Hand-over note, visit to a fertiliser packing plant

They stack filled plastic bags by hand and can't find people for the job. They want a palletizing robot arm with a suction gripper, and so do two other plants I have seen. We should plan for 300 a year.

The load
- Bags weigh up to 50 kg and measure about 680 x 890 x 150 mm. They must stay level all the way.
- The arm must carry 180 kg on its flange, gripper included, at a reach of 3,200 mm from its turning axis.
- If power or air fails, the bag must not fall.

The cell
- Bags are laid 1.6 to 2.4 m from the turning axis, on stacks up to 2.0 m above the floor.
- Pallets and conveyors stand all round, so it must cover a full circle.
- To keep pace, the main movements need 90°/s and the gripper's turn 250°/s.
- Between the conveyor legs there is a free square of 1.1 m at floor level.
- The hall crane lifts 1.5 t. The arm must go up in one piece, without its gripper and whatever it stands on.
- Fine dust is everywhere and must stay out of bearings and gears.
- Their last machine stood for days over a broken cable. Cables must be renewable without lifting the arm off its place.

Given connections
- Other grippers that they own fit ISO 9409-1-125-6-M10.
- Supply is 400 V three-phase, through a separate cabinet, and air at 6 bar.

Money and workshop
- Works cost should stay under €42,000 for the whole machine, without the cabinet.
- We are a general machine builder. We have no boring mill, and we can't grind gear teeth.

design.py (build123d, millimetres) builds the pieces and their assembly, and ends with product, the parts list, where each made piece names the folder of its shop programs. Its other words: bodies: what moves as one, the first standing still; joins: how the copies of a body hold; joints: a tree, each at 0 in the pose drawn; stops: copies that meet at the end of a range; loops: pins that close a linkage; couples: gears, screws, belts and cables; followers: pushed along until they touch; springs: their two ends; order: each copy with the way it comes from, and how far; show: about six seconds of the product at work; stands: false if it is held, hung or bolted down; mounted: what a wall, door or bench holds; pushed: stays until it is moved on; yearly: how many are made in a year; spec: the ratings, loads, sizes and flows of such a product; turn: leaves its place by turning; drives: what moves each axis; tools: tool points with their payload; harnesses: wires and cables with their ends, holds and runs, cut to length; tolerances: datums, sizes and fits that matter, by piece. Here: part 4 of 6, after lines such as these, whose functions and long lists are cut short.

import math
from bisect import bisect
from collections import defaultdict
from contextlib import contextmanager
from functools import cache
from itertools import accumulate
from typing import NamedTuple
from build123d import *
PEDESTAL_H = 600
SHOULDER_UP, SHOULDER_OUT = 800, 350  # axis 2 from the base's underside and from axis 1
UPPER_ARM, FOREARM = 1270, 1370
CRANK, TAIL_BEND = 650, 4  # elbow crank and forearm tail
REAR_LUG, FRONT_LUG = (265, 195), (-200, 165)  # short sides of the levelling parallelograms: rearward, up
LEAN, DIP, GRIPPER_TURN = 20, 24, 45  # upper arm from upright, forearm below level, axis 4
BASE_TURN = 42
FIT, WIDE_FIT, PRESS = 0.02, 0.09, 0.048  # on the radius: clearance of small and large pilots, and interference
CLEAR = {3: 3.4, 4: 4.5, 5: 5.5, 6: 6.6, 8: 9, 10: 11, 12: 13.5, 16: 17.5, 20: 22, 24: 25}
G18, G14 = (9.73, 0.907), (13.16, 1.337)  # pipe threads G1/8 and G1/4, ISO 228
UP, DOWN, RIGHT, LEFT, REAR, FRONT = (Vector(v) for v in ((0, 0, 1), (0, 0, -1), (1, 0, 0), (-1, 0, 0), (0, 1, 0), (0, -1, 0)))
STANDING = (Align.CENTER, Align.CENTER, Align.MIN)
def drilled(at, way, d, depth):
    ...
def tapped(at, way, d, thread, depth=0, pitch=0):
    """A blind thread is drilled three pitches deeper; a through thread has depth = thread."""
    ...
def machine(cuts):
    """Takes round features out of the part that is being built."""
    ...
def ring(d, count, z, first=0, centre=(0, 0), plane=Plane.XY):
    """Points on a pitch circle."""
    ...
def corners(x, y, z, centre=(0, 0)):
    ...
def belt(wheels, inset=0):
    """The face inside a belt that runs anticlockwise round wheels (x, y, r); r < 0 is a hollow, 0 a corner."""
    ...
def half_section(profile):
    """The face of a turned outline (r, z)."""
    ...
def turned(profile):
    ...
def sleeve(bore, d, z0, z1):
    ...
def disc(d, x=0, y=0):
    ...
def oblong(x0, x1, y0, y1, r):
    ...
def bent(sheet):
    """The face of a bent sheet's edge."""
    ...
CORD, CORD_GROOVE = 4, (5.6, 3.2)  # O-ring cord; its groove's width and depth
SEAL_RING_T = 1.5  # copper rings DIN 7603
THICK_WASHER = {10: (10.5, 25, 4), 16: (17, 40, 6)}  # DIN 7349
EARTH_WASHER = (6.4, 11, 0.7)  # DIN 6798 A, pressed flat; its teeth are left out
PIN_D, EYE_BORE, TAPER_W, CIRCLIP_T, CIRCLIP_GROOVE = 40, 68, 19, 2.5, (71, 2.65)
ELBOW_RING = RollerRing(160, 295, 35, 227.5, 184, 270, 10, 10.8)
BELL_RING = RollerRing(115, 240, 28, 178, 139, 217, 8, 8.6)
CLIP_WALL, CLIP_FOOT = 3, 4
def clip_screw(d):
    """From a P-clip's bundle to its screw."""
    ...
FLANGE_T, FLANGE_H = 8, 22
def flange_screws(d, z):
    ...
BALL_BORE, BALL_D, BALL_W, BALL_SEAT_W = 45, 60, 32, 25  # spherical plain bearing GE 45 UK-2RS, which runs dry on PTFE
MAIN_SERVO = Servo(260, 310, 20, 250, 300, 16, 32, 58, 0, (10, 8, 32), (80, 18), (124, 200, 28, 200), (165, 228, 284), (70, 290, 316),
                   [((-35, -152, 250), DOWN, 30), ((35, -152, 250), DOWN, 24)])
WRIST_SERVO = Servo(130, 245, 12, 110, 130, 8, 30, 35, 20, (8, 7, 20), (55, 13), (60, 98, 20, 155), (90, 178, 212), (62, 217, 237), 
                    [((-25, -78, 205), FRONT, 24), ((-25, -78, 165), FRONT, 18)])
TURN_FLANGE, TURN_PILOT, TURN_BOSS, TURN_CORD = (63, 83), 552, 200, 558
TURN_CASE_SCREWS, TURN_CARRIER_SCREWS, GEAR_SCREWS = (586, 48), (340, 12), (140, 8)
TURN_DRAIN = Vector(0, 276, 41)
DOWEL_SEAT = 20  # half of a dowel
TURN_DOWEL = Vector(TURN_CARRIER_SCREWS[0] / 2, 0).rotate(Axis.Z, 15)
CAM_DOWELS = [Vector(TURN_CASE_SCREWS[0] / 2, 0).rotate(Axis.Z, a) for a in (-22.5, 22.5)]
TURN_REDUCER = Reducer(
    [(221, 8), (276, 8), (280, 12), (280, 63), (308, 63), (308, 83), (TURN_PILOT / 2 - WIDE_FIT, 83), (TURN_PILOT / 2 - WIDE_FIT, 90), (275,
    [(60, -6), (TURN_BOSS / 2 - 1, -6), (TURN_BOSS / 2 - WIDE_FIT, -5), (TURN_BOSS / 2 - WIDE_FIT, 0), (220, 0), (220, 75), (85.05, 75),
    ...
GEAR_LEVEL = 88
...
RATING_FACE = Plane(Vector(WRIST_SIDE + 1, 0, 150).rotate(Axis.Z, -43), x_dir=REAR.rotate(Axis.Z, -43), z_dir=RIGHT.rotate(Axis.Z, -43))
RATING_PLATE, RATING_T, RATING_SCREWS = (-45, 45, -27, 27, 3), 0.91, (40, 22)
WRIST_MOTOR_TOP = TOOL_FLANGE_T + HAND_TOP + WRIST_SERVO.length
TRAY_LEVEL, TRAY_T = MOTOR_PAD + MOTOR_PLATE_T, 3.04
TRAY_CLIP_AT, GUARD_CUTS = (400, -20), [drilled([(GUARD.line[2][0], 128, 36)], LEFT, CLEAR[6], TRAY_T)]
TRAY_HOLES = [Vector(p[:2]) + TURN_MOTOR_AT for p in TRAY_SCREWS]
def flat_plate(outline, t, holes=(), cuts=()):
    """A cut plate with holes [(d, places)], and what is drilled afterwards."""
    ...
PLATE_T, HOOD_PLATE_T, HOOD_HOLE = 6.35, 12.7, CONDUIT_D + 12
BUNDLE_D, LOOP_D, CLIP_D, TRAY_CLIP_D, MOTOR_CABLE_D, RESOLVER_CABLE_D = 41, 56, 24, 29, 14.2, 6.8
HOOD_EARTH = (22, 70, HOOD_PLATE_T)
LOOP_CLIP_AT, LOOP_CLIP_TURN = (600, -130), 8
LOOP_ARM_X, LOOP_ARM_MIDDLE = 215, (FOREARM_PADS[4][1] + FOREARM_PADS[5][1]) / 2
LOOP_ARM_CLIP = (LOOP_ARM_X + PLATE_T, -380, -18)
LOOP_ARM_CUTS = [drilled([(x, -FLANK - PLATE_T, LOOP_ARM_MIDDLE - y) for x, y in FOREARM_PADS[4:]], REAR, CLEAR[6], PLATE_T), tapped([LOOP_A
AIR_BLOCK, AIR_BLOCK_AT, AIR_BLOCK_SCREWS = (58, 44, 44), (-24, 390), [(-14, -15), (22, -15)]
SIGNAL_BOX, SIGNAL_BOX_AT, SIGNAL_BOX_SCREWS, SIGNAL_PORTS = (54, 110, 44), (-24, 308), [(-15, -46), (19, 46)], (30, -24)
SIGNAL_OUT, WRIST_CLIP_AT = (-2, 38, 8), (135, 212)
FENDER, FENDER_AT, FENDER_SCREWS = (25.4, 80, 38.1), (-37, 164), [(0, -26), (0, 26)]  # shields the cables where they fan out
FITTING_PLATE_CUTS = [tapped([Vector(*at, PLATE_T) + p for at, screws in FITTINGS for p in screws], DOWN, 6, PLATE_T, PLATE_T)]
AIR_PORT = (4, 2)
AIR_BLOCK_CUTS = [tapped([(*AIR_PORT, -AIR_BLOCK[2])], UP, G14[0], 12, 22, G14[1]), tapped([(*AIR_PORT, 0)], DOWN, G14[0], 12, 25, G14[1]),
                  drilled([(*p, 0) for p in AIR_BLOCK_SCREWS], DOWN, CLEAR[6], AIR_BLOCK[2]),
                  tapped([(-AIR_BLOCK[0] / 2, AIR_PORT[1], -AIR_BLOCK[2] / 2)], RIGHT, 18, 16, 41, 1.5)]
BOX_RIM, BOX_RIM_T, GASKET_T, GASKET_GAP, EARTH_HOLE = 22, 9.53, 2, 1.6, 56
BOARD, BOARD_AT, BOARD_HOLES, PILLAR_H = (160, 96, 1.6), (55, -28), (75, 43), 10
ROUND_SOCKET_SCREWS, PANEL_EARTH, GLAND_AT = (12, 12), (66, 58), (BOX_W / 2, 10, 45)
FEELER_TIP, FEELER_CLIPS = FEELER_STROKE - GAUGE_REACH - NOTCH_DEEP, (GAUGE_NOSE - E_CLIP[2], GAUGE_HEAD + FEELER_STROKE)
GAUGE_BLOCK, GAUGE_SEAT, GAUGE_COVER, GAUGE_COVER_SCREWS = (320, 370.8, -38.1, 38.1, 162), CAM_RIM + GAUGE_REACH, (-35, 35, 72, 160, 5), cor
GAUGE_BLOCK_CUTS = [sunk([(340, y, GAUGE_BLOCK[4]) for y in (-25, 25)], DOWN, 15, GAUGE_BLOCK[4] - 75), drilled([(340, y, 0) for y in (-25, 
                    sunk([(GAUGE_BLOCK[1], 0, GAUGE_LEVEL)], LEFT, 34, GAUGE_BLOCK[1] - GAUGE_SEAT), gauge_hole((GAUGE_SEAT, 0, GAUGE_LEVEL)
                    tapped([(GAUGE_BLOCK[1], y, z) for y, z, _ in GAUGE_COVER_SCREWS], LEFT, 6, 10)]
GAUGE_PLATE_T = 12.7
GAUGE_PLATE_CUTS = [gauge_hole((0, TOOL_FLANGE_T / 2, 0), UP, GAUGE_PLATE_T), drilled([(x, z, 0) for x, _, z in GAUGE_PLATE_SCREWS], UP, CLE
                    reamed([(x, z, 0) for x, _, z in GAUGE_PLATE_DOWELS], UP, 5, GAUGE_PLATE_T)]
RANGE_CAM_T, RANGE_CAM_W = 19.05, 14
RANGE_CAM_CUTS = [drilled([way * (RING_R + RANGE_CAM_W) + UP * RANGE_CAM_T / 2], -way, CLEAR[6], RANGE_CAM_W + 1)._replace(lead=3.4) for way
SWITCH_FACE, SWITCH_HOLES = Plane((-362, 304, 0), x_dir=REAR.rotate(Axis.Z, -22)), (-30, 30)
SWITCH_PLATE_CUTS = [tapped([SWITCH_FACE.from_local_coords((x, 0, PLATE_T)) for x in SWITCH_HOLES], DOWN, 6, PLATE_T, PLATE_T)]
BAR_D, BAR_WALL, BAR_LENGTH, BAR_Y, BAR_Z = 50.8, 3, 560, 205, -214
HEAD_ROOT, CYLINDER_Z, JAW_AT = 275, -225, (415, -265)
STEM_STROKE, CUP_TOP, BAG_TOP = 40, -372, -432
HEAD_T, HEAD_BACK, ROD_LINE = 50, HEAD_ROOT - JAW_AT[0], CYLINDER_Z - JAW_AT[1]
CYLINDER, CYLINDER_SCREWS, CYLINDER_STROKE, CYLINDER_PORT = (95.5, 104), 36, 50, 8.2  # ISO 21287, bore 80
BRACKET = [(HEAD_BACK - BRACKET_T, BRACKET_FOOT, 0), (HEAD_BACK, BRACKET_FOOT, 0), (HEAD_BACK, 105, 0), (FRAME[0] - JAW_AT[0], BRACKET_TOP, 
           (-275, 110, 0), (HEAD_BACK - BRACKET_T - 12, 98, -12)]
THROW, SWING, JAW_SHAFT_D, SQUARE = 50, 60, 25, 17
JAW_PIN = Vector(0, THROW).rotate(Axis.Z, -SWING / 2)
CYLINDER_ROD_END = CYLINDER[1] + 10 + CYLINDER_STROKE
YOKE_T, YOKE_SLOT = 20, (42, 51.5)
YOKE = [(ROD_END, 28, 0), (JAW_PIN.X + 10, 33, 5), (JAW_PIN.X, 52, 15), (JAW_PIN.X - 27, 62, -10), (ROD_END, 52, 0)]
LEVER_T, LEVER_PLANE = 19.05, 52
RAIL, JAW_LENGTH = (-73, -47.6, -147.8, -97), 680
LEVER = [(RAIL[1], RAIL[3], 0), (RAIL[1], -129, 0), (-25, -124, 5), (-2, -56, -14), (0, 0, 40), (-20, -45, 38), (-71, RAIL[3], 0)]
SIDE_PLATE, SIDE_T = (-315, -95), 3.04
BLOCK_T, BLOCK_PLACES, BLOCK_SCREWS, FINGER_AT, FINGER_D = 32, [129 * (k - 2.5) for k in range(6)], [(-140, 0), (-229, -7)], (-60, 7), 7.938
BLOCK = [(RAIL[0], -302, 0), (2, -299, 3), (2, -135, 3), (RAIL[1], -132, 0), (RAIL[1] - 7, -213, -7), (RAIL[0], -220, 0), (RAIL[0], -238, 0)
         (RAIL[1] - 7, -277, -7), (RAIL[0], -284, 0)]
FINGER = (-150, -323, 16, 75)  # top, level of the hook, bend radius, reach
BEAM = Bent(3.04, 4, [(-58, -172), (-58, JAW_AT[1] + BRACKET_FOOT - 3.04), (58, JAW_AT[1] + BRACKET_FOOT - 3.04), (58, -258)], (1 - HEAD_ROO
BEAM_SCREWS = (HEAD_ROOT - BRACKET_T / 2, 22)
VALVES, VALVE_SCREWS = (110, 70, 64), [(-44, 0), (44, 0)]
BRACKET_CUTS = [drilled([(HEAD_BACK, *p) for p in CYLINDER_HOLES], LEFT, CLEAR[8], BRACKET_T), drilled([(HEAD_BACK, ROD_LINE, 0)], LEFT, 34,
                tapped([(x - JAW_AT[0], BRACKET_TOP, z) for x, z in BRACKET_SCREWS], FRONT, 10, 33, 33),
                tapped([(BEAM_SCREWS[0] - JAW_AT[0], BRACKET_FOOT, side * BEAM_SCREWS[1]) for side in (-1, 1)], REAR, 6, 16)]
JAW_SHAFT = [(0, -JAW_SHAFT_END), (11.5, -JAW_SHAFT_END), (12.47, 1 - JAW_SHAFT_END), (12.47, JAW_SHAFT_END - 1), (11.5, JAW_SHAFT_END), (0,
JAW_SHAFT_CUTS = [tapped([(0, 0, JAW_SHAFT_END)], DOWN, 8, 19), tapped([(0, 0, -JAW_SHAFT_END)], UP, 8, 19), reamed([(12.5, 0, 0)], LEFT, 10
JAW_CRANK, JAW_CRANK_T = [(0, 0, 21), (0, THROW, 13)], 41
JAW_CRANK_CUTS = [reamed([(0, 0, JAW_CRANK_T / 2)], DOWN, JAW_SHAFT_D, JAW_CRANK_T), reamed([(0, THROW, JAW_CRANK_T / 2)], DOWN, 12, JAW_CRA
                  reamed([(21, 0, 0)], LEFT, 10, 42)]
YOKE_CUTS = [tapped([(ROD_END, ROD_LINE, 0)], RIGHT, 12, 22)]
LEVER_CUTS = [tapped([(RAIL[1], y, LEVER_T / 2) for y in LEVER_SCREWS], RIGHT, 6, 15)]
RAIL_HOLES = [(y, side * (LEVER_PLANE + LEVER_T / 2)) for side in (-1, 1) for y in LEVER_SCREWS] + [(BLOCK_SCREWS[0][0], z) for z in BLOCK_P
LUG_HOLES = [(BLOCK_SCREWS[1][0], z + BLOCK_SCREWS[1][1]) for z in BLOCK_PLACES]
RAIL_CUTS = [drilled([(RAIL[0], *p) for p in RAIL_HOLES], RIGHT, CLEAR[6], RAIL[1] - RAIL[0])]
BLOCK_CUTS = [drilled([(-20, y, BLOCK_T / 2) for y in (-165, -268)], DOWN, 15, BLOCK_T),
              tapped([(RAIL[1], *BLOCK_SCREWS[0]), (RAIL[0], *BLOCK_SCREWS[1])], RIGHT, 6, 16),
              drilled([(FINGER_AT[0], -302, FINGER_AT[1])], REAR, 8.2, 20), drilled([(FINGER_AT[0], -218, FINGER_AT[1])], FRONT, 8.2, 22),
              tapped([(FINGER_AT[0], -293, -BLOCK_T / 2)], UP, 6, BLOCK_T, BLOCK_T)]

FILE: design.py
def make_head_bracket():
    with BuildPart() as bracket:
        extrude(belt(BRACKET), HEAD_T, both=True)
        machine(BRACKET_CUTS)
    return bracket.part


# A spring drives the end lock's pin into the rod when the jaw is shut, and only air at the opening port lifts it.
# Without air the bag pushes on each rod with 0.8 kN, and the lock holds 2.1 kN.
CYLINDER_CUTS = [tapped([(0, -CYLINDER[0] / 2, z) for z in (CYLINDER_PORT, CYLINDER[1] - CYLINDER_PORT)], REAR, G18[0], 7.5, 7.5, G18[1])]


def make_cylinder_body():
    side, length = CYLINDER
    with BuildPart() as barrel:
        extrude(oblong(-side / 2, side / 2, -side / 2, side / 2, 9), length)
        extrude(Plane.YZ.offset(side / 2) * oblong(-20, 20, length - 32, length - 2, 4), 12)  # cap of the end lock
        revolve(half_section([(0, 15), (40, 15), (40, 89), (10.05, 89), (10.05, length), (0, length)]), Axis.Z, mode=Mode.SUBTRACT)
        machine([drilled(corners(CYLINDER_SCREWS, CYLINDER_SCREWS, 0), UP, 8.5, length), *CYLINDER_CUTS, drilled(CYLINDER_CUTS[0].at, REAR, 5, 20),
                 drilled([(0, -31, CYLINDER_PORT)], UP, 4, length - 2 * CYLINDER_PORT)])
    return barrel.part


def make_cylinder_rod():
    end = CYLINDER_ROD_END
    return turned([(0, 65), (39.95, 65), (39.95, 89), (10, 89), (10, end), (6, end), (6, end - 20), (0, end - 20)])


def make_jaw_shaft():
    with BuildPart() as shaft:
        revolve(half_section(JAW_SHAFT), Axis.Z)
        for side in (-1, 1):
            extrude(Pos(0, 0, side * LEVER_PLANE) * (disc(30) - oblong(*[-SQUARE / 2 + FIT, SQUARE / 2 - FIT] * 2, 0)), side * 20, mode=Mode.SUBTRACT)
        machine(JAW_SHAFT_CUTS)
    return shaft.part


def make_jaw_crank():
    with BuildPart() as crank:
        extrude(belt(JAW_CRANK), JAW_CRANK_T / 2, both=True)
        with Locations((0, 19, 0)):
            Box(50, 50, YOKE_T + 1, align=(Align.CENTER, Align.MIN, Align.CENTER), mode=Mode.SUBTRACT)
        machine(JAW_CRANK_CUTS)
    return crank.part


def make_yoke():
    with BuildPart() as yoke:
        with BuildSketch():
            add(belt(YOKE))
            with Locations((JAW_PIN.X, sum(YOKE_SLOT) / 2)):
                SlotCenterToCenter(YOKE_SLOT[1] - YOKE_SLOT[0], 12.1, rotation=90, mode=Mode.SUBTRACT)
        extrude(amount=YOKE_T / 2, both=True)
        machine(YOKE_CUTS)
    return yoke.part


def make_lever():
    with BuildPart() as lever:
        with BuildSketch():
            add(belt(LEVER))
            Rectangle(SQUARE, SQUARE, rotation=-SWING / 2, mode=Mode.SUBTRACT)
        extrude(amount=LEVER_T)
        machine(LEVER_CUTS)
    return lever.part


def make_rail():
    with BuildPart() as rail:
        extrude(oblong(*RAIL, 0), JAW_LENGTH / 2, both=True)
        machine(RAIL_CUTS)
    return rail.part


def make_side_plate():
    return flat_plate(oblong(*SIDE_PLATE, -JAW_LENGTH / 2, JAW_LENGTH / 2, 12), SIDE_T, [(CLEAR[6], RAIL_HOLES + LUG_HOLES)])


def make_finger_block():
    with BuildPart() as block:
        extrude(belt(BLOCK), BLOCK_T / 2, both=True)
        machine(BLOCK_CUTS)
    return block.part


def make_finger():
    top, hook, radius, reach = FINGER
    with BuildPart() as finger:
        with BuildLine() as path:
            FilletPolyline((0, top), (0, hook), (-reach, hook), radius=radius)
        with BuildSketch(Plane.XZ.offset(-top)):
            Circle(FINGER_D / 2)
        sweep(path=path.line)
    return finger.part


BEAM_FLOOR = BEAM.line[1][1]
BEAM_CUTS = [drilled([(y, BEAM_FLOOR, x) for x, y, *_ in corners(*BEAM_SCREWS, 0) + VALVE_SCREWS], REAR, CLEAR[6], BEAM.t)]


def make_beam():
    with BuildPart() as beam:
        extrude(bent(BEAM), BEAM.z[1], both=True)
        machine(BEAM_CUTS)
    return beam.part


VALVE_CUTS = [tapped([(*p, 0) for p in VALVE_SCREWS], UP, 6, 16, 16)]
VACUUM_PORTS, SUPPLY_PORT, SIGNAL_PORT = corners(42, 18, VALVES[2] + 6), (-11, 0, VALVES[2] + 6), (11, 0, VALVES[2] + 6)
CLAMP_PORTS = [(x, VALVES[1] / 2 + 6, 48) for x in (-40, -16, 40, 16)]


def make_valve_terminal():
    with BuildPart() as valves:
        extrude(oblong(-VALVES[0] / 2, VALVES[0] / 2, -VALVES[1] / 2, VALVES[1] / 2, 4), VALVES[2])
        with Locations(*[Plane(p, z_dir=DOWN) for p in (*VACUUM_PORTS, SUPPLY_PORT, SIGNAL_PORT)], *[Plane(p, z_dir=FRONT) for p in CLAMP_PORTS]):
            Cylinder(7, 7, align=STANDING)
        machine(VALVE_CUTS)
    return valves.part


def make_bag():
    floor = JAW_AT[1] + FINGER[1] + FINGER_D / 2
    with BuildPart() as bag:
        loft([Plane.XZ.offset(-y) * oblong(-w, w, z0, z1, r) for y, w, z0, z1, r in
              [(-465, 338, floor + 4, floor + 10, 2), (-432, 332, floor + 10, floor + 28, 7), (-424, 326, floor, floor + 70, 32), (-402, 326, floor, BAG_TOP - 28, 52),
               (-378, 328, floor, BAG_TOP - 7, 54), (-352, 330, floor, BAG_TOP, 54), (352, 330, floor, BAG_TOP, 54), (400, 326, floor, BAG_TOP - 40, 50),
               (425, 330, floor, floor + 16, 7)]], ruled=True)
    return bag.part

# ---------------------------------------------------------------- plain turned and sawn pieces
def make_eye_pin():
    return turned(EYE_PIN)


def make_fork_pin():
    return turned(FORK_PIN)


def make_spacer_ring():
    return turned(SPACER_RING)


def make_seat_ring():
    return turned(SEAT_RING)


def make_pivot_post():
    return turned(PIVOT_POST)


def make_eye_cap():
    return turned(EYE_CAP)


def make_wrist_cap():
    with BuildPart() as cap:
        revolve(half_section(EYE_CAP), Axis.Z)
        machine(WRIST_CAP_CUTS)
    return cap.part


def make_fork_cap():
    return turned(FORK_CAP)


def make_hub_cap():
    return turned(HUB_CAP)


def make_cable_tube():
    with BuildPart() as tube:
        revolve(half_section(CABLE_TUBE), Axis.Z)
        machine(CABLE_TUBE_CUTS)
    return tube.part


def make_ring(bore, d, width):
    """A washer, bush, buffer, bearing or spring."""
    return turned(sleeve(bore, d, 0, width))


def make_spring(sizes):
    return make_ring(sizes["outer"] - 2 * sizes["wire"], sizes["outer"], sizes["fitted_length"])


def make_cup_bar():
    return turned(sleeve(BAR_D - 2 * BAR_WALL, BAR_D, -BAR_LENGTH / 2, BAR_LENGTH / 2))


def make_resolver(m):
    return turned(sleeve(m.resolver[0] - 20, *m.resolver))


# ---------------------------------------------------------------- where every copy goes, in the order of assembly
PLACES, BODIES, SCREWS, GAUGES, JOINS, ORDER = defaultdict(list), defaultdict(list), {}, {}, [], [[]]
FLIP = Rot(180, 0, 0)
LOCATING_PINS = "Locating dowel", "Locating sword pin"


def xyz(v):
    return [round(c, 4) + 0.0 for c in Vector(v)]


def point(frame, p=(0, 0, 0)):
    return xyz((frame * Pos(p)).position)


def heading(frame, way=UP):
    return xyz((frame * Pos(way)).position - frame.position)


def place(name, body, frame):
    PLACES[name].append(frame)
    BODIES[body].append(f"{name}-{len(PLACES[name])}")
    return BODIES[body][-1]


def step(copies, frame, *moves):
    """The moves lead from the copies' place outward, in the frame's directions."""
    path = [heading(frame, move) for move in moves]
    ORDER[-1].append({"put": copies, "path": path} if moves[1:] else {"put": copies, "from": xyz(Vector(path[0]).normalized()), "travel": round(moves[0].length)})
    return copies


def fit(name, body, frame, *moves, **joins):
    copy = step([place(name, body, frame)], frame, *moves or [UP])[0]
    JOINS.extend([copy, other, how] for how, other in joins.items())
    return copy


@contextmanager
def built_aside(name, frame, *moves):
    ORDER.append([])
    yield
    steps = ORDER.pop()
    ORDER[-1].append({"group": name, "steps": [{"put": steps[0]["put"]}, *steps[1:]]})
    step([f"@{name}"], frame, *moves)


def facing(frame, p, out):
    return frame * Plane(p, z_dir=out).location


def screws(d, length, body, frame, heads, out=UP, kind="Screw", singly=False, then=()):
    """Class 10.9; heads that bear on light alloy without a washer are tightened to 200 MPa under the head.
    Their thread lock, which also seals those in an oil room, is not listed among the joins"""
    name = f"{kind} M{d}x{length}"
    SCREWS[name] = d, length
    for batch in [[p] for p in heads] if singly else [heads]:
        step([place(name, body, facing(frame, p, out)) for p in batch], frame, out * (length + 5), *then)


def washer_screws(d, length, body, frame, seats, out=UP):
    """Fully tightened screws on light alloy."""
    step([place(f"Thick washer M{d}", body, facing(frame, p, out)) for p in seats], frame, out * 20)
    screws(d, length, body, frame, [Vector(p) + out * THICK_WASHER[d][2] for p in seats], out)


def fit_pins(names, body, frame, feet, out, holders, *moves):
    """A dowel, and a sword pin that bears square to the line between the two; the moves are in the frame's directions."""
    for name, foot, holder in zip(names, feet, holders):
        seat = Plane(foot, x_dir=Vector(feet[1]) - Vector(feet[0]), z_dir=out).location
        JOINS.append([step([place(name, body, frame * seat)], frame, *moves)[0], holder, "press"])


def fit_carrier_face(body, frame, carrier, dowel, cords=()):
    """The spigot centres the carrier; the dowel is a sword pin, and bears round the circle only."""
    fit("Carrier dowel", body, frame * Plane(dowel + UP * DOWEL_SEAT, x_dir=dowel, z_dir=DOWN).location, UP * 30, press=carrier)
    for name in cords:
        fit(f"{name} O-ring", body, frame * Pos(0, 0, CORD_SUNK), DOWN * 30)


def fit_plug(body, frame):
    fit("Plug ring", body, frame, UP * 20)
    fit("Oil plug", body, frame * Pos(0, 0, SEAL_RING_T), UP * 20)


def fit_gauge(axis, body, frame):
    feeler = f"feeler {axis}"
    with built_aside(f"gauge {axis}", frame, UP * 60):
        bush = fit("Zero gauge", body, frame)
        fit("Feeler spring", body, frame, UP * 20)
        fit("Feeler", feeler, frame, UP * 70)
        GAUGES[feeler] = body, frame, bush, [fit("Feeler clip", feeler, frame * Pos(0, 0, z), LEFT * 10) for z in FEELER_CLIPS]


def fit_earth(kind, frame, body="base"):
    fit("Earth washer", body, frame, UP * 20)
    fit(f"Earth {kind}", body, frame * Pos(0, 0, EARTH_WASHER[2]), UP * 30)


def at_level(points, z):
    return [(*tuple(p)[:2], z) for p in points]


def link(at, angle):
    return Plane(at, x_dir=REAR.rotate(Axis.X, angle), z_dir=RIGHT).location


def fit_eye(frame, eye, body, pin_body, in_fork=False):
    """The matched bearings, the spacer ring, and a seal on each side that no cap closes."""
    fit("Cup snap ring", body, frame, UP * 40)
    for side, sealed, more in ((frame, in_fork, ["Cone spacer"]), (frame * FLIP, True, [])):
        cup = side * Pos(0, 0, CIRCLIP_T / 2)
        parts = [place("Bearing cup", body, cup), place("Bearing cone", pin_body, cup), *(place(name, pin_body, cup * FLIP) for name in more)]
        JOINS.append([step(parts, cup, UP * 40)[0], eye, "press"])
        if sealed:
            fit("Pivot seal", body, side * Pos(0, 0, CONE_BACK + 1.25), UP * 20, press=eye)
    fit("Spacer ring", pin_body, frame, DOWN * 20)


def fit_seat(frame, lug, body):
    fit("Seat ring", body, frame, UP * 20, glue=lug)  # retaining compound


def fit_pin(frame, eye, body, pin_body, kind="Eye", length=80, cap=None):
    fit(f"{kind} pin", pin_body, frame, UP * 125)
    screws(16, length, pin_body, frame, [(0, 0, PIN_SCREW_LEVEL)])
    fit(f"{cap or kind} cap", body, frame * Pos(0, 0, FORK_FACE if kind == "Fork" else EYE_W / 2), UP * 15, press=eye)


def fit_servo(kind, m, axis, body, frame, rotor_frame):
    copies = [place(f"{kind} {part}", body, frame) for part in ("motor", "stator", "brake", "resolver")]
    copies += [place(f"{kind} motor bearing", body, frame * Pos(0, 0, z)) for z in m.bearing_levels()]
    step(copies + [place(f"{kind} rotor", f"{axis} rotor", rotor_frame)], frame, UP)
    fit(f"{kind} motor key", f"{axis} rotor", rotor_frame * m.key_place(), RIGHT * 12, press=BODIES[f"{axis} rotor"][-1])


def fit_reducer(kind, gear, bodies, frames, move, carrier=None):
    """Bodies and frames of the case, the carrier and, unless it goes in with its motor, the input."""
    copies = list(map(place, (f"{kind} reducer case", f"{carrier or kind} reducer carrier", f"{kind} reducer input"), bodies, frames))
    step(copies + [place(f"{kind} reducer bearing", bodies[0], frames[0] * Pos(0, 0, z)) for z in gear.race_levels], frames[0], move)


def fit_arm_motor(axis, body, frame, sockets):
    face = frame * Pos(0, 0, ARM_MOTOR_FACE)
    with built_aside(f"{axis} motor", face, UP * 240):
        fit_servo("Main", MAIN_SERVO, axis, body, face * Rot(0, 0, sockets), face)
        fit("Arm reducer input", f"{axis} rotor", frame, DOWN * 60)
        screws(12, 30, f"{axis} rotor", frame, [(0, 0, ARM_INPUT_SEAT)], DOWN)
    screws(MAIN_SERVO.screw, 40, body, face, ring(MAIN_SERVO.circle, 4, MAIN_SERVO.flange, 45))
    return face * Rot(0, 0, sockets)


def fit_flange(name, d, body, frame, length):
    """Gives the hold for the harness."""
    flange = fit(name, body, frame, UP * 30)
    screws(6, length, body, frame, flange_screws(d, FLANGE_T))
    return {"by": flange, "at": point(frame, (0, 0, FLANGE_H / 2)), "along": heading(frame)}


def clip_hold(clip, d, frame):
    return {"by": clip, "at": point(frame, (-clip_screw(d), 0, d / 2 + CLIP_WALL)), "along": heading(frame, REAR)}


def fit_clip(name, d, body, frame, length, *then):
    """Gives the hold for the harness."""
    clip = fit(name, body, frame, UP * 30)
    screws(6, length, body, frame, [(0, 0, CLIP_FOOT)], then=then)
    return clip_hold(clip, d, frame)


ARM_ANGLE, FOREARM_ANGLE, CRANK_ANGLE = 90 + LEAN, 180 + DIP, DIP + TAIL_BEND
SHOULDER = Vector(0, -SHOULDER_OUT, PEDESTAL_H + SHOULDER_UP)
ELBOW = SHOULDER + REAR.rotate(Axis.X, ARM_ANGLE) * UPPER_ARM
WRIST = ELBOW + REAR.rotate(Axis.X, FOREARM_ANGLE) * FOREARM
TO_TAIL, TO_REAR_LUG, TO_FRONT_LUG = REAR.rotate(Axis.X, CRANK_ANGLE) * CRANK, Vector(0, *REAR_LUG), Vector(0, *FRONT_LUG)
ON_BASE, ON_TURN, ON_COLUMN = Pos(0, 0, PEDESTAL_H) * Rot(0, 0, BASE_TURN), Pos(0, 0, PEDESTAL_H + BASE_H), Pos(0, 0, PEDESTAL_H + COLUMN_LEVEL)
ON_ARM, ON_CRANK, ON_FOREARM, ON_BELL = link(SHOULDER, ARM_ANGLE), link(SHOULDER, CRANK_ANGLE), link(ELBOW, FOREARM_ANGLE), link(ELBOW, 0)
ON_WRIST = Pos(WRIST - (0, *WRIST_PIVOT))
ON_TOOL = ON_WRIST * Rot(0, 0, GRIPPER_TURN)
CORD_SUNK = CORD_GROOVE[1] - CORD / 2

# Pedestal and base
fit("Floor plate", "base", Pos(), UP * 30)
SHELL_HALVES = [fit(name, "base", Pos(0, 0, FLOOR_T) * Rot(0, 0, turn), UP * 30, weld="Floor plate-1") for name, turn in (("Door shell", 0), ("Pedestal shell", 180))]
fit("Top plate", "base", Pos(0, 0, PEDESTAL_H - TOP_T), UP * 30)
JOINS.extend([[*SHELL_HALVES, "weld"], *(["Top plate-1", half, "weld"] for half in SHELL_HALVES)])
fit("Base dowel", "base", ON_BASE * Pos(FOOT_DOWELS[0] + DOWN * 28), UP * 40, press="Top plate-1")
fit("Base sword pin", "base", ON_BASE * Pos(FOOT_DOWELS[1] + DOWN * 28), UP * 40, press="Top plate-1")
fit("Base", "base", ON_BASE, UP * 40)
step([place("Base washer", "base", ON_BASE * Pos(p + UP * FOOT_SEAT)) for p in FOOT_BOLTS], ON_BASE, UP * 20)
step([place("Base bolt", "base", ON_BASE * Pos(p + UP * (FOOT_SEAT + 4))) for p in FOOT_BOLTS], ON_BASE, UP * 75)

ON_BOX = ON_BASE * Plane((0, BOX_FACE + GASKET_GAP + BOX_RIM_T, BOX_LEVEL), x_dir=LEFT, z_dir=REAR).location
ON_PANEL = ON_BOX * Pos(0, 0, BOX_DEEP + BOX_RIM_T + GASKET_GAP)
ON_BOARD = ON_PANEL * Pos(*BOARD_AT, -PILLAR_H) * FLIP
ON_BASE_EARTH, ON_PANEL_EARTH, ON_GLAND = facing(ON_BASE, BASE_EARTH, REAR), facing(ON_PANEL, PANEL_EARTH, DOWN), facing(ON_BOX, GLAND_AT, RIGHT)
fit_earth("screw", ON_BASE_EARTH)
fit("Wall gasket", "base", ON_BOX * Pos(0, 0, -BOX_RIM_T - GASKET_GAP), UP * 30)
with built_aside("plug box", ON_BOX, UP * 30):
    fit("Box wall", "base", ON_BOX * Pos(0, 0, -BOX_RIM_T))
    fit("Plug box", "base", ON_BOX, UP * 30, weld="Box wall-1")
    fit("Box rim", "base", ON_BOX * Pos(0, 0, BOX_DEEP), UP * 30, weld="Plug box-1")
screws(8, 25, "base", ON_BOX, corners(*BOX_SCREWS, 0))
BASE_HOLD = fit_flange("Bundle flange", CONDUIT_D, "base", ON_BOX, 16)
fit("Cable gland", "base", ON_GLAND, UP * 20)

# Axis 1 and the column
ON_GEAR = ON_TURN * Rot(0, 0, TURN_MOTOR_ANGLE)
with built_aside("turn reducer", ON_TURN, UP * 60):
    fit_reducer("Turn", TURN_REDUCER, ("column", "base", "centre gear"), (ON_TURN, ON_TURN * Rot(0, 0, BASE_TURN), ON_GEAR), UP)
    fit_plug("column", facing(ON_TURN, TURN_DRAIN, REAR))
    fit("Tube seal", "base", ON_TURN * Pos(0, 0, -6), DOWN * 20, press="Turn reducer carrier-1")
    fit_carrier_face("base", ON_BASE * Pos(0, 0, BASE_H), "Turn reducer carrier-1", TURN_DOWEL, ("Carrier", "Arm"))
screws(20, 80, "base", ON_BASE, ring(*TURN_CARRIER_SCREWS, BASE_H + 50))
fit("Centre gear", "centre gear", ON_GEAR * Pos(0, 0, GEAR_LEVEL), UP * 20)
screws(10, 30, "centre gear", ON_GEAR, ring(*GEAR_SCREWS, GEAR_LEVEL + GEAR_WEB))
fit("Turn O-ring", "column", ON_COLUMN * Pos(0, 0, -CORD_SUNK), UP * 50)
fit("Column", "column", ON_COLUMN, UP * 60)
fit("Cable tube", "column", ON_COLUMN, UP * 180, press="Column-1")
TUBE_HOLD = fit_flange("Bundle flange", CONDUIT_D, "column", ON_COLUMN * Pos(0, 0, TUBE_TOP), 20)
screws(12, 45, "column", ON_TURN, ring(*TURN_CASE_SCREWS, TURN_FLANGE[0], 3.75)[4:-4], DOWN, "Painted screw", singly=True)
ON_CAM = ON_TURN * Pos(0, 0, TURN_FLANGE[0])
fit("Stop cam", "column", ON_CAM, RIGHT * 40)
# The hardened dowel shares the blow with the screws' friction
fit_pins(("Cam dowel", "Locating sword pin"), "column", ON_CAM, at_level(CAM_DOWELS, -DOWEL_SEAT), UP, ["Stop cam-1"] * 2, DOWN * 60, RIGHT * 150)
screws(12, 80, "column", ON_CAM, CAM_CUTS[0].at, DOWN, then=[RIGHT * 150])
ON_STOP = ON_BASE * Pos(STOP_ROD[0], 0, STOP_ROD[1]) * Plane.XZ.location
fit("Stop slide", "trailing stop", ON_STOP, LEFT * 150)
for k, (side, out) in enumerate(((ON_STOP, LEFT), (ON_STOP * Rot(0, 180, 0), RIGHT)), 1):
    with built_aside(f"crush tube {k}", side, out * 150):
        tube = fit("Crush tube", "base", side)
        for z, way in ((BUFFER_TIP, DOWN), (STOP_GAP - STOP_BUFFER[2], UP)):
            JOINS.append([fit("Stop buffer", "base", side * Pos(0, 0, z), way * 20, press=tube), "Stop rod-1", "press"])
fit("Stop rod", "base", ON_STOP, UP * 400)
screws(8, 70, "base", ON_BASE, [STOP_ROD_SCREW])
ON_GAUGE = ON_BASE * Rot(0, 0, GAUGE_TURN) * Pos(0, 0, GAUGE_TOP)
fit("Gauge block", "base", ON_GAUGE, UP * 30)
screws(8, 90, "base", ON_GAUGE, at_level(GAUGE_BLOCK_CUTS[0].at, GAUGE_BLOCK_CUTS[1].depth))
fit_gauge(1, "base", facing(ON_GAUGE, (GAUGE_SEAT, 0, GAUGE_LEVEL), RIGHT))
ON_GAUGE_COVER = ON_GAUGE * Plane.YZ.offset(GAUGE_BLOCK[1]).location
fit("Gauge cover", "base", ON_GAUGE_COVER, UP * 20)
screws(6, 10, "base", ON_GAUGE_COVER, at_level(GAUGE_COVER_SCREWS, TRAY_T))
ON_RANGE_CAM = ON_COLUMN * Pos(0, 0, RANGE_LEVEL - RANGE_CAM_T / 2)
fit("Range cam", "column", ON_RANGE_CAM, RANGE_SCREWS[2] * 60)
for cut in RANGE_CAM_CUTS:
    fit("Cam screw", "column", facing(ON_RANGE_CAM, cut.at[0], -cut.way), UP * 30)
ON_SWITCH_PLATE = ON_BASE * Pos(0, SWITCH_SCREWS[0][1] + PLATE_T) * Plane.XZ.location
ON_SWITCH = ON_SWITCH_PLATE * SWITCH_FACE.offset(PLATE_T).location
with built_aside("range switch", ON_SWITCH_PLATE, DOWN * 60):
    fit("Switch plate", "base", ON_SWITCH_PLATE)
    fit("Range switch", "base", ON_SWITCH, UP * 20)
    screws(6, 50, "base", ON_SWITCH_PLATE, at_level(SWITCH_PLATE_CUTS[0].at, PLATE_T + 44))
screws(8, 20, "base", ON_SWITCH_PLATE, [p[::2] for p in SWITCH_SCREWS], DOWN)

ON_PAD = ON_COLUMN * Pos(TURN_MOTOR_AT + UP * MOTOR_PAD)
ON_TURN_MOTOR = ON_PAD * Pos(0, 0, MOTOR_PLATE_T) * Rot(0, 0, 90)
ON_PINION = ON_COLUMN * Pos(TURN_MOTOR_AT + UP * PINION_LEVEL) * Rot(0, 0, TURN_MOTOR_ANGLE + 180 / PINION_TEETH)
fit("Plate O-ring", "column", ON_PAD * Pos(0, 0, CORD_SUNK), UP * 30)
fit("Motor plate", "column", ON_PAD, UP * 30)
screws(10, 25, "column", ON_PAD, ring(*MOTOR_PLATE_SCREWS, 7))
fit("Pinion seal", "column", ON_PAD * Pos(0, 0, 14) * FLIP, DOWN * 30, press="Motor plate-1")
with built_aside("turn motor", ON_PAD, UP * 100):
    fit_servo("Main", MAIN_SERVO, "turn", "column", ON_TURN_MOTOR, ON_PINION * Pos(0, 0, TRAY_LEVEL - PINION_LEVEL))
    fit("Pinion", "turn rotor", ON_PINION, DOWN * 60)
    screws(12, 40, "turn rotor", ON_PINION, [(0, 0, PINION_SEAT)], DOWN)
screws(MAIN_SERVO.screw, 40, "column", ON_TURN_MOTOR, ring(MAIN_SERVO.circle, 4, MAIN_SERVO.flange, 45))
for p in COLUMN_OIL_PLUGS:
    fit_plug("column", ON_COLUMN * Pos(p))
fit_pins(LOCATING_PINS, "column", ON_COLUMN, at_level(SHELF_DOWELS, MOTOR_PAD - DOWEL_SEAT), UP, ["Column-1"] * 2, UP * 30)
fit("Rear shelf", "column", ON_COLUMN, UP * 30)
washer_screws(16, 80, "column", ON_COLUMN, at_level(SHELF_SCREWS, SHELF_TOP))

# Axis 2: the reducer's case turns with the upper arm, its carrier stands on the column
ON_ROOT, ON_FAR_CHEEK = (link(SHOULDER, angle) * Pos(0, 0, FAR_FACE) * FLIP for angle in (ARM_ANGLE, 0))
with built_aside("upper arm", ON_ROOT, UP * 150):
    fit("Upper arm", "upper arm", ON_ARM)
    fit_seat(facing(ON_ARM, (0, -BALANCER_LEVER, BALANCER_FACE), DOWN), "Upper arm-1", "upper arm")
    fit("Input seal", "upper arm", ON_ROOT * Pos(0, 0, ARM_TOP + SEAL_LEVEL + 8) * FLIP, DOWN * 190, press="Upper arm-1")
    fit("Arm O-ring", "upper arm", ON_ROOT * Pos(0, 0, ARM_TOP - CORD_SUNK), DOWN * 50)
    fit_reducer("Arm", ARM_REDUCER, ("upper arm", "column"), (ON_ROOT, ON_FAR_CHEEK), DOWN * 160)
    screws(12, 40, "upper arm", ON_ROOT, ring(*ARM_CASE_SCREWS, ARM_FLANGE[0]), DOWN, "Painted screw")
    fit_carrier_face("column", ON_FAR_CHEEK, "Arm reducer carrier-1", ARM_DOWEL)
    for p in ARM_OIL_PLUGS:
        fit_plug("upper arm", facing(ON_ARM, p, DOWN))
    fit("Shoulder buffer", "upper arm", ON_ARM * BUFFER_FACE.location, UP * 25)
    for seat in (REAR_BUFFER, *HEAD_BUFFERS):
        fit("Arm buffer", "upper arm", ON_ARM * seat.location, UP * 25)
    for axis, p in enumerate(ARM_GAUGES, 2):
        fit_gauge(axis, "upper arm", facing(ON_ARM, p, DOWN))
washer_screws(16, 65, "column", link(SHOULDER, 0), ring(*ARM_CARRIER_SCREWS, FAR_WALL - 2))
ON_SHOULDER_MOTOR = fit_arm_motor("shoulder", "upper arm", ON_ROOT, 90)
ON_HOOD, ON_COVER = ON_ARM * HOOD_FACE.location, ON_ARM * Pos(UPPER_ARM, 0, COVER_FACE) * FLIP
fit("Hood plate", "upper arm", ON_HOOD, UP * 20)
screws(8, 25, "upper arm", ON_HOOD, corners(*HOOD_SCREWS, HOOD_PLATE_T))
HOOD_HOLD = fit_flange("Conduit flange", CONDUIT_D, "upper arm", ON_HOOD * Pos(0, 0, HOOD_PLATE_T), 20)
for frame in (ON_ARM * Pos(ARM_EARTH), ON_HOOD * Pos(HOOD_EARTH)):
    fit_earth("screw", frame, "upper arm")
CONDUIT_HOLD = fit_clip("Conduit clip", CONDUIT_D, "column", ON_COLUMN * Plane(CONDUIT_CLIP_AT, x_dir=REAR, z_dir=RIGHT).location, 16, UP * 60, REAR * 650)

# Axis 3: the case stands on the column, the carrier turns the crank
ON_NEAR_CHEEK, ON_CRANK_HUB = (link(SHOULDER, angle) * Pos(0, 0, CRANK_FACE) for angle in (0, CRANK_ANGLE))
ON_LID, ON_ROD = ON_NEAR_CHEEK * Pos(0, 0, ARM_TOP), link(SHOULDER + TO_TAIL, ARM_ANGLE)
with built_aside("crank", link(SHOULDER, 0), DOWN * 58, REAR * 650):
    fit("Crank", "crank", ON_CRANK)
    for seat in CRANK_BUFFERS:
        fit("Arm buffer", "crank", ON_CRANK * seat.location, UP * 25)
    fit_eye(ON_ROD, "Crank-1", "crank", "drive rod", in_fork=True)
with built_aside("crank reducer", ON_NEAR_CHEEK, UP * 100):
    fit_reducer("Arm", ARM_REDUCER, ("column", "crank"), (ON_NEAR_CHEEK, ON_CRANK_HUB), UP, carrier="Crank")
    fit_carrier_face("crank", ON_CRANK_HUB, "Crank reducer carrier-1", CRANK_DOWEL, ("Plate", "Carrier"))
screws(12, 45, "column", ON_NEAR_CHEEK, ring(*ARM_CASE_SCREWS, ARM_FLANGE[1]), UP, "Painted screw")
screws(16, 80, "crank", ON_CRANK_HUB, ring(*ARM_CARRIER_SCREWS, CRANK_BOLT_SEAT, 15))
fit("Arm O-ring", "column", ON_LID * Pos(0, 0, -CORD_SUNK), UP * 60)
fit("Motor flange", "column", ON_LID, UP * 70)
screws(12, 35, "column", ON_LID, ring(*ARM_LID_SCREWS, LID_RIM), UP, "Painted screw")
fit("Input seal", "column", ON_LID * Pos(0, 0, SEAL_LEVEL + 8) * FLIP, DOWN * 30, press="Motor flange-1")
for p in LID_OIL_PLUGS:
    fit_plug("column", ON_LID * Pos(p))
ON_ELBOW_MOTOR = fit_arm_motor("elbow", "column", ON_NEAR_CHEEK, 0)
ON_TRAY = ON_COLUMN * Pos(0, 0, TRAY_LEVEL)
with built_aside("cable tray", ON_TRAY, RIGHT * 300):
    fit("Tray floor", "column", ON_TRAY)
    fit("Cable guard", "column", ON_TRAY, RIGHT * 30, weld="Tray floor-1")
    TRAY_HOLD = fit_clip("Tray clip", TRAY_CLIP_D, "column", ON_TRAY * Pos(*TRAY_CLIP_AT, TRAY_T) * Rot(0, 0, 90), 16)
    fit("Nut M6", "column", ON_TRAY * Pos(*TRAY_CLIP_AT) * FLIP, UP * 15)
    ON_GUARD_CLIP = ON_TRAY * Plane(GUARD_CUTS[0].at[0], x_dir=DOWN, z_dir=LEFT).offset(TRAY_T).location
    GUARD_HOLD = clip_hold(fit("Guard clip", "column", ON_GUARD_CLIP, UP * 20), RESOLVER_CABLE_D, ON_GUARD_CLIP)
    screws(6, 16, "column", ON_TRAY, GUARD_CUTS[0].at, RIGHT)
    fit("Nut M6", "column", ON_GUARD_CLIP * Pos(0, 0, CLIP_FOOT), UP * 15)
screws(8, 20, "column", ON_TRAY, at_level(TRAY_HOLES, TRAY_T))

# Balancer: its spring pack is closed and opened in a press, and holds itself together on the rod.
BALANCER_FOOT, BALANCER_HEAD = Vector(point(ON_COLUMN, (BALANCER_PLANE, *BALANCER_AT))), Vector(point(ON_ARM, (0, -BALANCER_LEVER, BALANCER_PLANE)))
ON_BARREL, ON_PISTON = (Plane(a, x_dir=b - a, z_dir=RIGHT).location for a, b in ((BALANCER_FOOT, BALANCER_HEAD), (BALANCER_HEAD, BALANCER_FOOT)))
ON_DRUM = ON_BARREL * Plane.YZ.location
EYE_LEVEL = (BALANCER_HEAD - BALANCER_FOOT).length - ROD_EYE_FLAT
PLATE_SEAT = EYE_LEVEL - PULL_ROD_LENGTH
BALANCER_SPRINGS = {name: dict(coil, fitted_length=round(LID_SEAT - PLATE_SEAT - 2 * k * SPRING_STEP, 2)) for k, (name, coil) in enumerate(COILS.items())}
BALANCER_END = ON_PISTON * FLIP, "Rod eye-1", "balancer rod", "upper arm"


def fit_cheek(name, out, holes, pins):
    eye = Plane(BALANCER_FOOT + out * TRUNNION_EYE, x_dir=UP.cross(out), z_dir=out).location
    ball = eye * Pos(0, 0, -(CIRCLIP_T + BALL_SEAT_W) / 2)
    with built_aside(name, eye, UP * 40):
        cheek = fit("Trunnion cheek", "column", eye)
        fit("Circlip", "column", eye, UP * 40)
        seat, inner = step([place("Ball seat", "column", ball), place("Ball ring", "balancer", ball)], ball, DOWN * 40)
        fit("Eye cap", "column", eye * Pos(0, 0, EYE_W / 2), UP * 15, press=cheek)
    JOINS.extend([[seat, cheek, "press"], [inner, "Balancer drum-1", "press"]])
    fit_pins(LOCATING_PINS, "column", ON_COLUMN, at_level(pins, SHELF_TOP - DOWEL_SEAT), UP, (cheek, "Rear shelf-1"), DOWN * 80)
    washer_screws(16, 90, "column", ON_COLUMN, holes, DOWN)


fit_cheek("inner cheek", RIGHT, CHEEK_HOLES[0], CHEEK_PINS[0])
with built_aside("balancer", ON_BARREL, DOWN * 100):
    fit("Balancer drum", "balancer", ON_BARREL)
    fit("Drum cap", "balancer", ON_DRUM * Pos(0, 0, DRUM_BACK) * FLIP, UP * 15, press="Balancer drum-1")
    with built_aside("spring pack", ON_DRUM, UP * 580):
        fit("Drum lid", "balancer", ON_DRUM)
        fit("Rod guide", "balancer", ON_DRUM, UP * 220, press="Drum lid-1")
        for level, way in ((GUIDE_SPAN[0], UP), (FRONT_BUSH, DOWN)):
            fit("Rod bush", "balancer", facing(ON_DRUM, (0, 0, level), way), DOWN * 110, press="Rod guide-1")
        fit("Rod wiper", "balancer", ON_DRUM * Pos(0, 0, GUIDE_SPAN[1] - WIPER[2]), UP * 20, press="Rod guide-1")
        fit("Pull rod", "balancer rod", ON_DRUM * Pos(0, 0, EYE_LEVEL) * FLIP, DOWN * 560)
        fit("Rod eye", "balancer rod", ON_PISTON, LEFT * 30, glue="Pull rod-1")  # thread lock
        for k, name in enumerate(COILS):
            fit(name, "balancer", ON_DRUM * Pos(0, 0, PLATE_SEAT + k * SPRING_STEP), DOWN * 560)
        fit("Spring plate", "balancer rod", ON_DRUM * Pos(0, 0, PLATE_SEAT), DOWN * 80)
        screws(16, 35, "balancer rod", ON_DRUM, [(0, 0, PLATE_SEAT - SPRING_PLATE_T)], DOWN)
    screws(8, 30, "balancer", ON_DRUM, DRUM_LID_CUTS[0].at)
    fit_eye(*BALANCER_END)
fit_cheek("outer cheek", LEFT, CHEEK_HOLES[1], CHEEK_PINS[1])
fit_pin(*BALANCER_END, length=90, cap="Fork")

# Forearm and drive rod
ON_ELBOW_RING, ON_ARM_HEAD = (link(ELBOW, angle) * Pos(0, 0, -FLANK) * FLIP for angle in (FOREARM_ANGLE, ARM_ANGLE))

with built_aside("forearm", ON_FOREARM, UP * 60):
    fit("Forearm", "forearm", ON_FOREARM)
    for z, out in ((WRIST_FACE, UP), (WRIST_SHIM - WRIST_FACE, DOWN)):
        fit_seat(facing(ON_FOREARM, (FOREARM, 0, z), out), "Forearm-1", "forearm")
    fit("Core hole cap", "forearm", ON_FOREARM * Pos(*CORE_HOLE, CORE_FACE) * FLIP, UP * 15, press="Forearm-1")
    fit_eye(ON_ROD * Pos(UPPER_ARM, 0), "Forearm-1", "forearm", "drive rod", in_fork=True)
    for kind, b, length, outer, body, inner in (("Elbow", ELBOW_RING, 40, ON_ELBOW_RING, "upper arm", ON_ARM_HEAD),
                                                ("Bell crank", BELL_RING, 35, ON_FOREARM * Pos(0, 0, BELL_SEAT), "bell crank", ON_BELL * Pos(0, 0, BELL_SEAT))):
        step([place(f"{kind} outer ring", "forearm", outer), place(f"{kind} inner ring", body, inner)], outer, UP * 20)
        screws(b.screw, length, "forearm", outer, ring(b.outer_circle, 12, b.width - b.sink))
washer_screws(10, 65, "upper arm", ON_ARM_HEAD, ring(ELBOW_RING.inner_circle, 12, -FLANK - HEAD_SEAT))
fit("Elbow cover", "upper arm", ON_COVER, UP * 20)
screws(6, 16, "upper arm", ON_COVER, ring(*COVER_SCREWS, PLATE_T))
ELBOW_HOLD = fit_flange("Loop flange", LOOP_D, "upper arm", ON_COVER * Pos(0, 0, PLATE_T), 16)
with built_aside("drive rod", ON_ROD, FRONT * 200):
    fit("Drive rod", "drive rod", ON_ROD)
    for x in (0, UPPER_ARM):
        fit_seat(ON_ROD * Pos(x, 0, -LUG_GAP), "Drive rod-1", "drive rod")
for x in (0, UPPER_ARM):
    fit_pin(ON_ROD * Pos(x, 0), "Drive rod-1", "drive rod", "drive rod", "Fork")
ON_LOOP_BRACKET = ON_FOREARM * Pos(0, 0, -FLANK - PLATE_T)
fit("Loop bracket", "forearm", ON_LOOP_BRACKET, DOWN * 20)
screws(6, 20, "forearm", ON_LOOP_BRACKET, FOREARM_PADS[:2], DOWN)
LOOP_HOLD = fit_clip("Loop clip", LOOP_D, "forearm", ON_LOOP_BRACKET * Pos(*LOOP_CLIP_AT) * FLIP * Rot(0, 0, -90 - LOOP_CLIP_TURN), 10)
ON_LOOP_ARM = ON_FOREARM * Plane.XZ.offset(-LOOP_ARM_MIDDLE).location
fit("Loop arm", "forearm", ON_LOOP_ARM, FRONT * 20)
screws(6, 20, "forearm", ON_LOOP_ARM, LOOP_ARM_CUTS[0].at, FRONT)
LOOP_ARM_HOLD = fit_clip("Loop clip", LOOP_D, "forearm", ON_LOOP_ARM * Plane(LOOP_ARM_CLIP, x_dir=DOWN, z_dir=RIGHT).location, 10)
FOREARM_HOLDS = [fit_clip("Cable clip", CLIP_D, "forearm", ON_FOREARM * Pos(*p, -FLANK) * FLIP * Rot(0, 0, 90), 16) for p in FOREARM_PADS[2:4]]

# Levelling linkage
ON_STRUT, ON_LINK = link(ELBOW + TO_FRONT_LUG, FOREARM_ANGLE) * Pos(0, 0, STRUT_PLANE), link(SHOULDER + TO_REAR_LUG, ARM_ANGLE) * Pos(0, 0, LINK_PLANE)
STRUT_ENDS = (ON_STRUT * FLIP, "Forward rod-1", "forward rod", "bell crank"), (ON_STRUT * Pos(FOREARM, 0), "Forward rod-1", "forward rod", "wrist")
LINK_ENDS = (ON_LINK, "Levelling link-1", "levelling link", "column"), (ON_LINK * Pos(UPPER_ARM, 0), "Levelling link-1", "levelling link", "bell crank")
fit("Elbow stub", "bell crank", ON_BELL, UP * 20)
screws(8, 30, "bell crank", ON_BELL, ring(BELL_RING.inner_circle, 12, STUB_FACE + 9))
with built_aside("bell crank", ON_BELL, UP * 100):
    fit("Forward rod", "forward rod", ON_STRUT)
    for pivot in STRUT_ENDS:
        fit_eye(*pivot)
    with built_aside("bell crank with seats", ON_BELL, UP * 20):
        fit("Bell crank", "bell crank", ON_BELL)
        for at, out in (((*FRONT_LUG, BELL_IN), DOWN), ((*REAR_LUG, BELL_OUT), UP)):
            fit_seat(facing(ON_BELL, at, out), "Bell crank-1", "bell crank")
    fit_pin(*STRUT_ENDS[0])
fit("Pressure disc", "bell crank", ON_BELL * Pos(0, 0, STUB_SEAT), UP * 30)
screws(8, 45, "bell crank", ON_BELL, ring(*STUB_SCREWS, STUB_SEAT + PRESSURE_DISC_T))
for at in ((0, 0), FRONT_LUG):
    fit("Hub cap", "bell crank", ON_BELL * Pos(*at, BELL_CAP), UP * 15, press="Bell crank-1")
fit("Pivot post", "column", ON_LINK * Pos(0, 0, -POST_H - LUG_GAP), UP * 20)
with built_aside("levelling link", ON_LINK, UP * 80):
    fit("Levelling link", "levelling link", ON_LINK)
    for pivot in LINK_ENDS:
        fit_eye(*pivot)
fit_pin(*LINK_ENDS[0], length=120, cap="Link")
fit_pin(*LINK_ENDS[1], cap="Link")

# Wrist and axis 4
WRIST_ENDS = [(link(WRIST, 0) * side * Pos(0, 0, WRIST_EYE), "Wrist-1", "wrist", "forearm") for side in (Pos(), FLIP)]
ON_HAND = ON_WRIST * Pos(0, 0, TOOL_FLANGE_T)
ON_WRIST_MOTOR, ON_UNION = ON_HAND * Pos(0, 0, HAND_TOP) * Rot(0, 0, -90), ON_WRIST * Pos(0, 0, WRIST_MOTOR_TOP)
with built_aside("wrist", ON_FOREARM, RIGHT * 300):
    fit("Wrist", "wrist", ON_WRIST)
    fit_seat(facing(ON_WRIST, (WRIST_LUG, *WRIST_TOP), RIGHT), "Wrist-1", "wrist")
    for pivot in WRIST_ENDS:
        fit_eye(*pivot)
    fit("Rating plate", "wrist", ON_WRIST * RATING_FACE.location, UP * 10)
    screws(3, 8, "wrist", ON_WRIST * RATING_FACE.location, corners(*RATING_SCREWS, RATING_T))
fit_pin(*WRIST_ENDS[0], cap="Wrist")
fit("Wrist shim", "forearm", ON_FOREARM * Pos(FOREARM, 0, -WRIST_FACE), FRONT * 150)
fit_pin(*WRIST_ENDS[1], cap="Wrist")
for frame, _, body, _ in (*WRIST_ENDS, *LINK_ENDS):
    fit("Grease nipple", body, frame * Pos(0, 0, EYE_W / 2 + EYE_CAP[-1][1]), UP * 10)
fit_pin(*STRUT_ENDS[1])
fit_reducer("Wrist", HAND_REDUCER, ("wrist", "flange"), (ON_HAND, ON_HAND * Rot(0, 0, GRIPPER_TURN)), DOWN * 100)
screws(8, 35, "wrist", ON_HAND, ring(*HAND_CASE_SCREWS, HAND_FLANGE[0]), DOWN, "Painted screw")
fit("Long grease nipple", "wrist", facing(ON_HAND, HAND_PORT + FRONT * (NIPPLE_SHANK - NIPPLE_THREAD), FRONT), UP * 70)
fit_plug("wrist", facing(ON_WRIST, WRIST_PLUG, FRONT))
fit("Outlet plug", "wrist", ON_HAND * HAND_OUTLET.location, UP * 30)
with built_aside("wrist motor", ON_HAND, UP * 340):
    fit_servo("Wrist", WRIST_SERVO, "flange", "wrist", ON_WRIST_MOTOR, ON_HAND * Pos(0, 0, HAND_TOP))
    fit("Wrist reducer input", "flange rotor", ON_HAND, DOWN * 40, press="Wrist rotor-1")  # at the bench, with the anvil on the hollow shaft's open rear end
screws(8, 25, "wrist", ON_WRIST_MOTOR, ring(WRIST_SERVO.circle, 4, WRIST_SERVO.flange, 45))
with built_aside("tool flange", ON_TOOL, DOWN * 400):
    fit("Tool flange", "flange", ON_TOOL)
    fit("Feed bush", "flange", ON_TOOL, DOWN * 70, press="Tool flange-1")
    fit("Feed tube", "flange", ON_TOOL, UP * 60, glue="Feed bush-1")  # retaining compound
screws(8, 25, "flange", ON_TOOL, ring(*HAND_CARRIER_SCREWS, 9, 15), DOWN)
ON_GAUGE_PLATE = ON_WRIST * Plane.XZ.offset(-GAUGE_FLAT - GAUGE_PLATE_T).location
with built_aside("flange gauge", ON_GAUGE_PLATE, DOWN * 15, FRONT * 120):
    fit("Gauge plate", "wrist", ON_GAUGE_PLATE)
    fit_pins(("Gauge dowel", "Gauge sword pin"), "wrist", ON_GAUGE_PLATE, at_level(GAUGE_PLATE_CUTS[2].at, 2), UP, ["Gauge plate-1"] * 2, UP * 25)
    fit_gauge(4, "wrist", facing(ON_GAUGE_PLATE, GAUGE_PLATE_CUTS[0].at[0], DOWN))
screws(6, 25, "wrist", ON_GAUGE_PLATE, GAUGE_PLATE_CUTS[1].at, DOWN)
step([place("Union body", "wrist", ON_UNION), place("Union rotor", "flange", ON_UNION * Rot(0, 0, GRIPPER_TURN))], ON_UNION, UP * 20)
screws(5, 8, "wrist", ON_UNION, ring(60, 2, 2, 90))
ON_FITTINGS = ON_WRIST * Plane.YZ.offset(-WRIST_SIDE - PLATE_T).location
ON_AIR_BLOCK, ON_SIGNAL_BOX = ON_FITTINGS * Pos(*AIR_BLOCK_AT), ON_FITTINGS * Pos(*SIGNAL_BOX_AT)
AIR_BLOCK_PORTS = [ON_AIR_BLOCK * Pos(*AIR_PORT, -AIR_BLOCK[2]) * FLIP, ON_AIR_BLOCK * Pos(*AIR_PORT)]
with built_aside("wrist fittings", ON_FITTINGS, DOWN * 40):
    fit("Fitting plate", "wrist", ON_FITTINGS)
    for name, frame, size, holes in (("Air block", ON_AIR_BLOCK, AIR_BLOCK, AIR_BLOCK_SCREWS), ("Signal box", ON_SIGNAL_BOX, SIGNAL_BOX, SIGNAL_BOX_SCREWS)):
        fit(name, "wrist", frame, DOWN * 60)
        screws(6, 50, "wrist", frame, at_level(holes, -size[2]), DOWN)
    fit("Cable fender", "wrist", ON_FITTINGS * Pos(*FENDER_AT), DOWN * 60)
    screws(6, 45, "wrist", ON_FITTINGS * Pos(*FENDER_AT), at_level(FENDER_SCREWS, -FENDER[2]), DOWN)
    for port in AIR_BLOCK_PORTS:
        fit("Large push-in", "wrist", port, UP * 20)
    fit_plug("wrist", facing(ON_AIR_BLOCK, AIR_BLOCK_CUTS[-1].at[0], LEFT))
    WRIST_HOLD = fit_clip("Cable clip", CLIP_D, "wrist", ON_FITTINGS * Pos(*WRIST_CLIP_AT) * FLIP * Rot(0, 0, -90), 10)
screws(8, 20, "wrist", ON_FITTINGS, [p[1:] for p in WRIST_PLATE_SCREWS], DOWN)

# Hatch, door and plug box are closed when the cable set lies in place. Its sockets go into the panel from inside, with their cables on
ON_HATCH, ON_DOOR = Pos(0, 0, PEDESTAL_H - TOP_T), Pos(0, 0, FLOOR_T) * DOOR_FACE.location
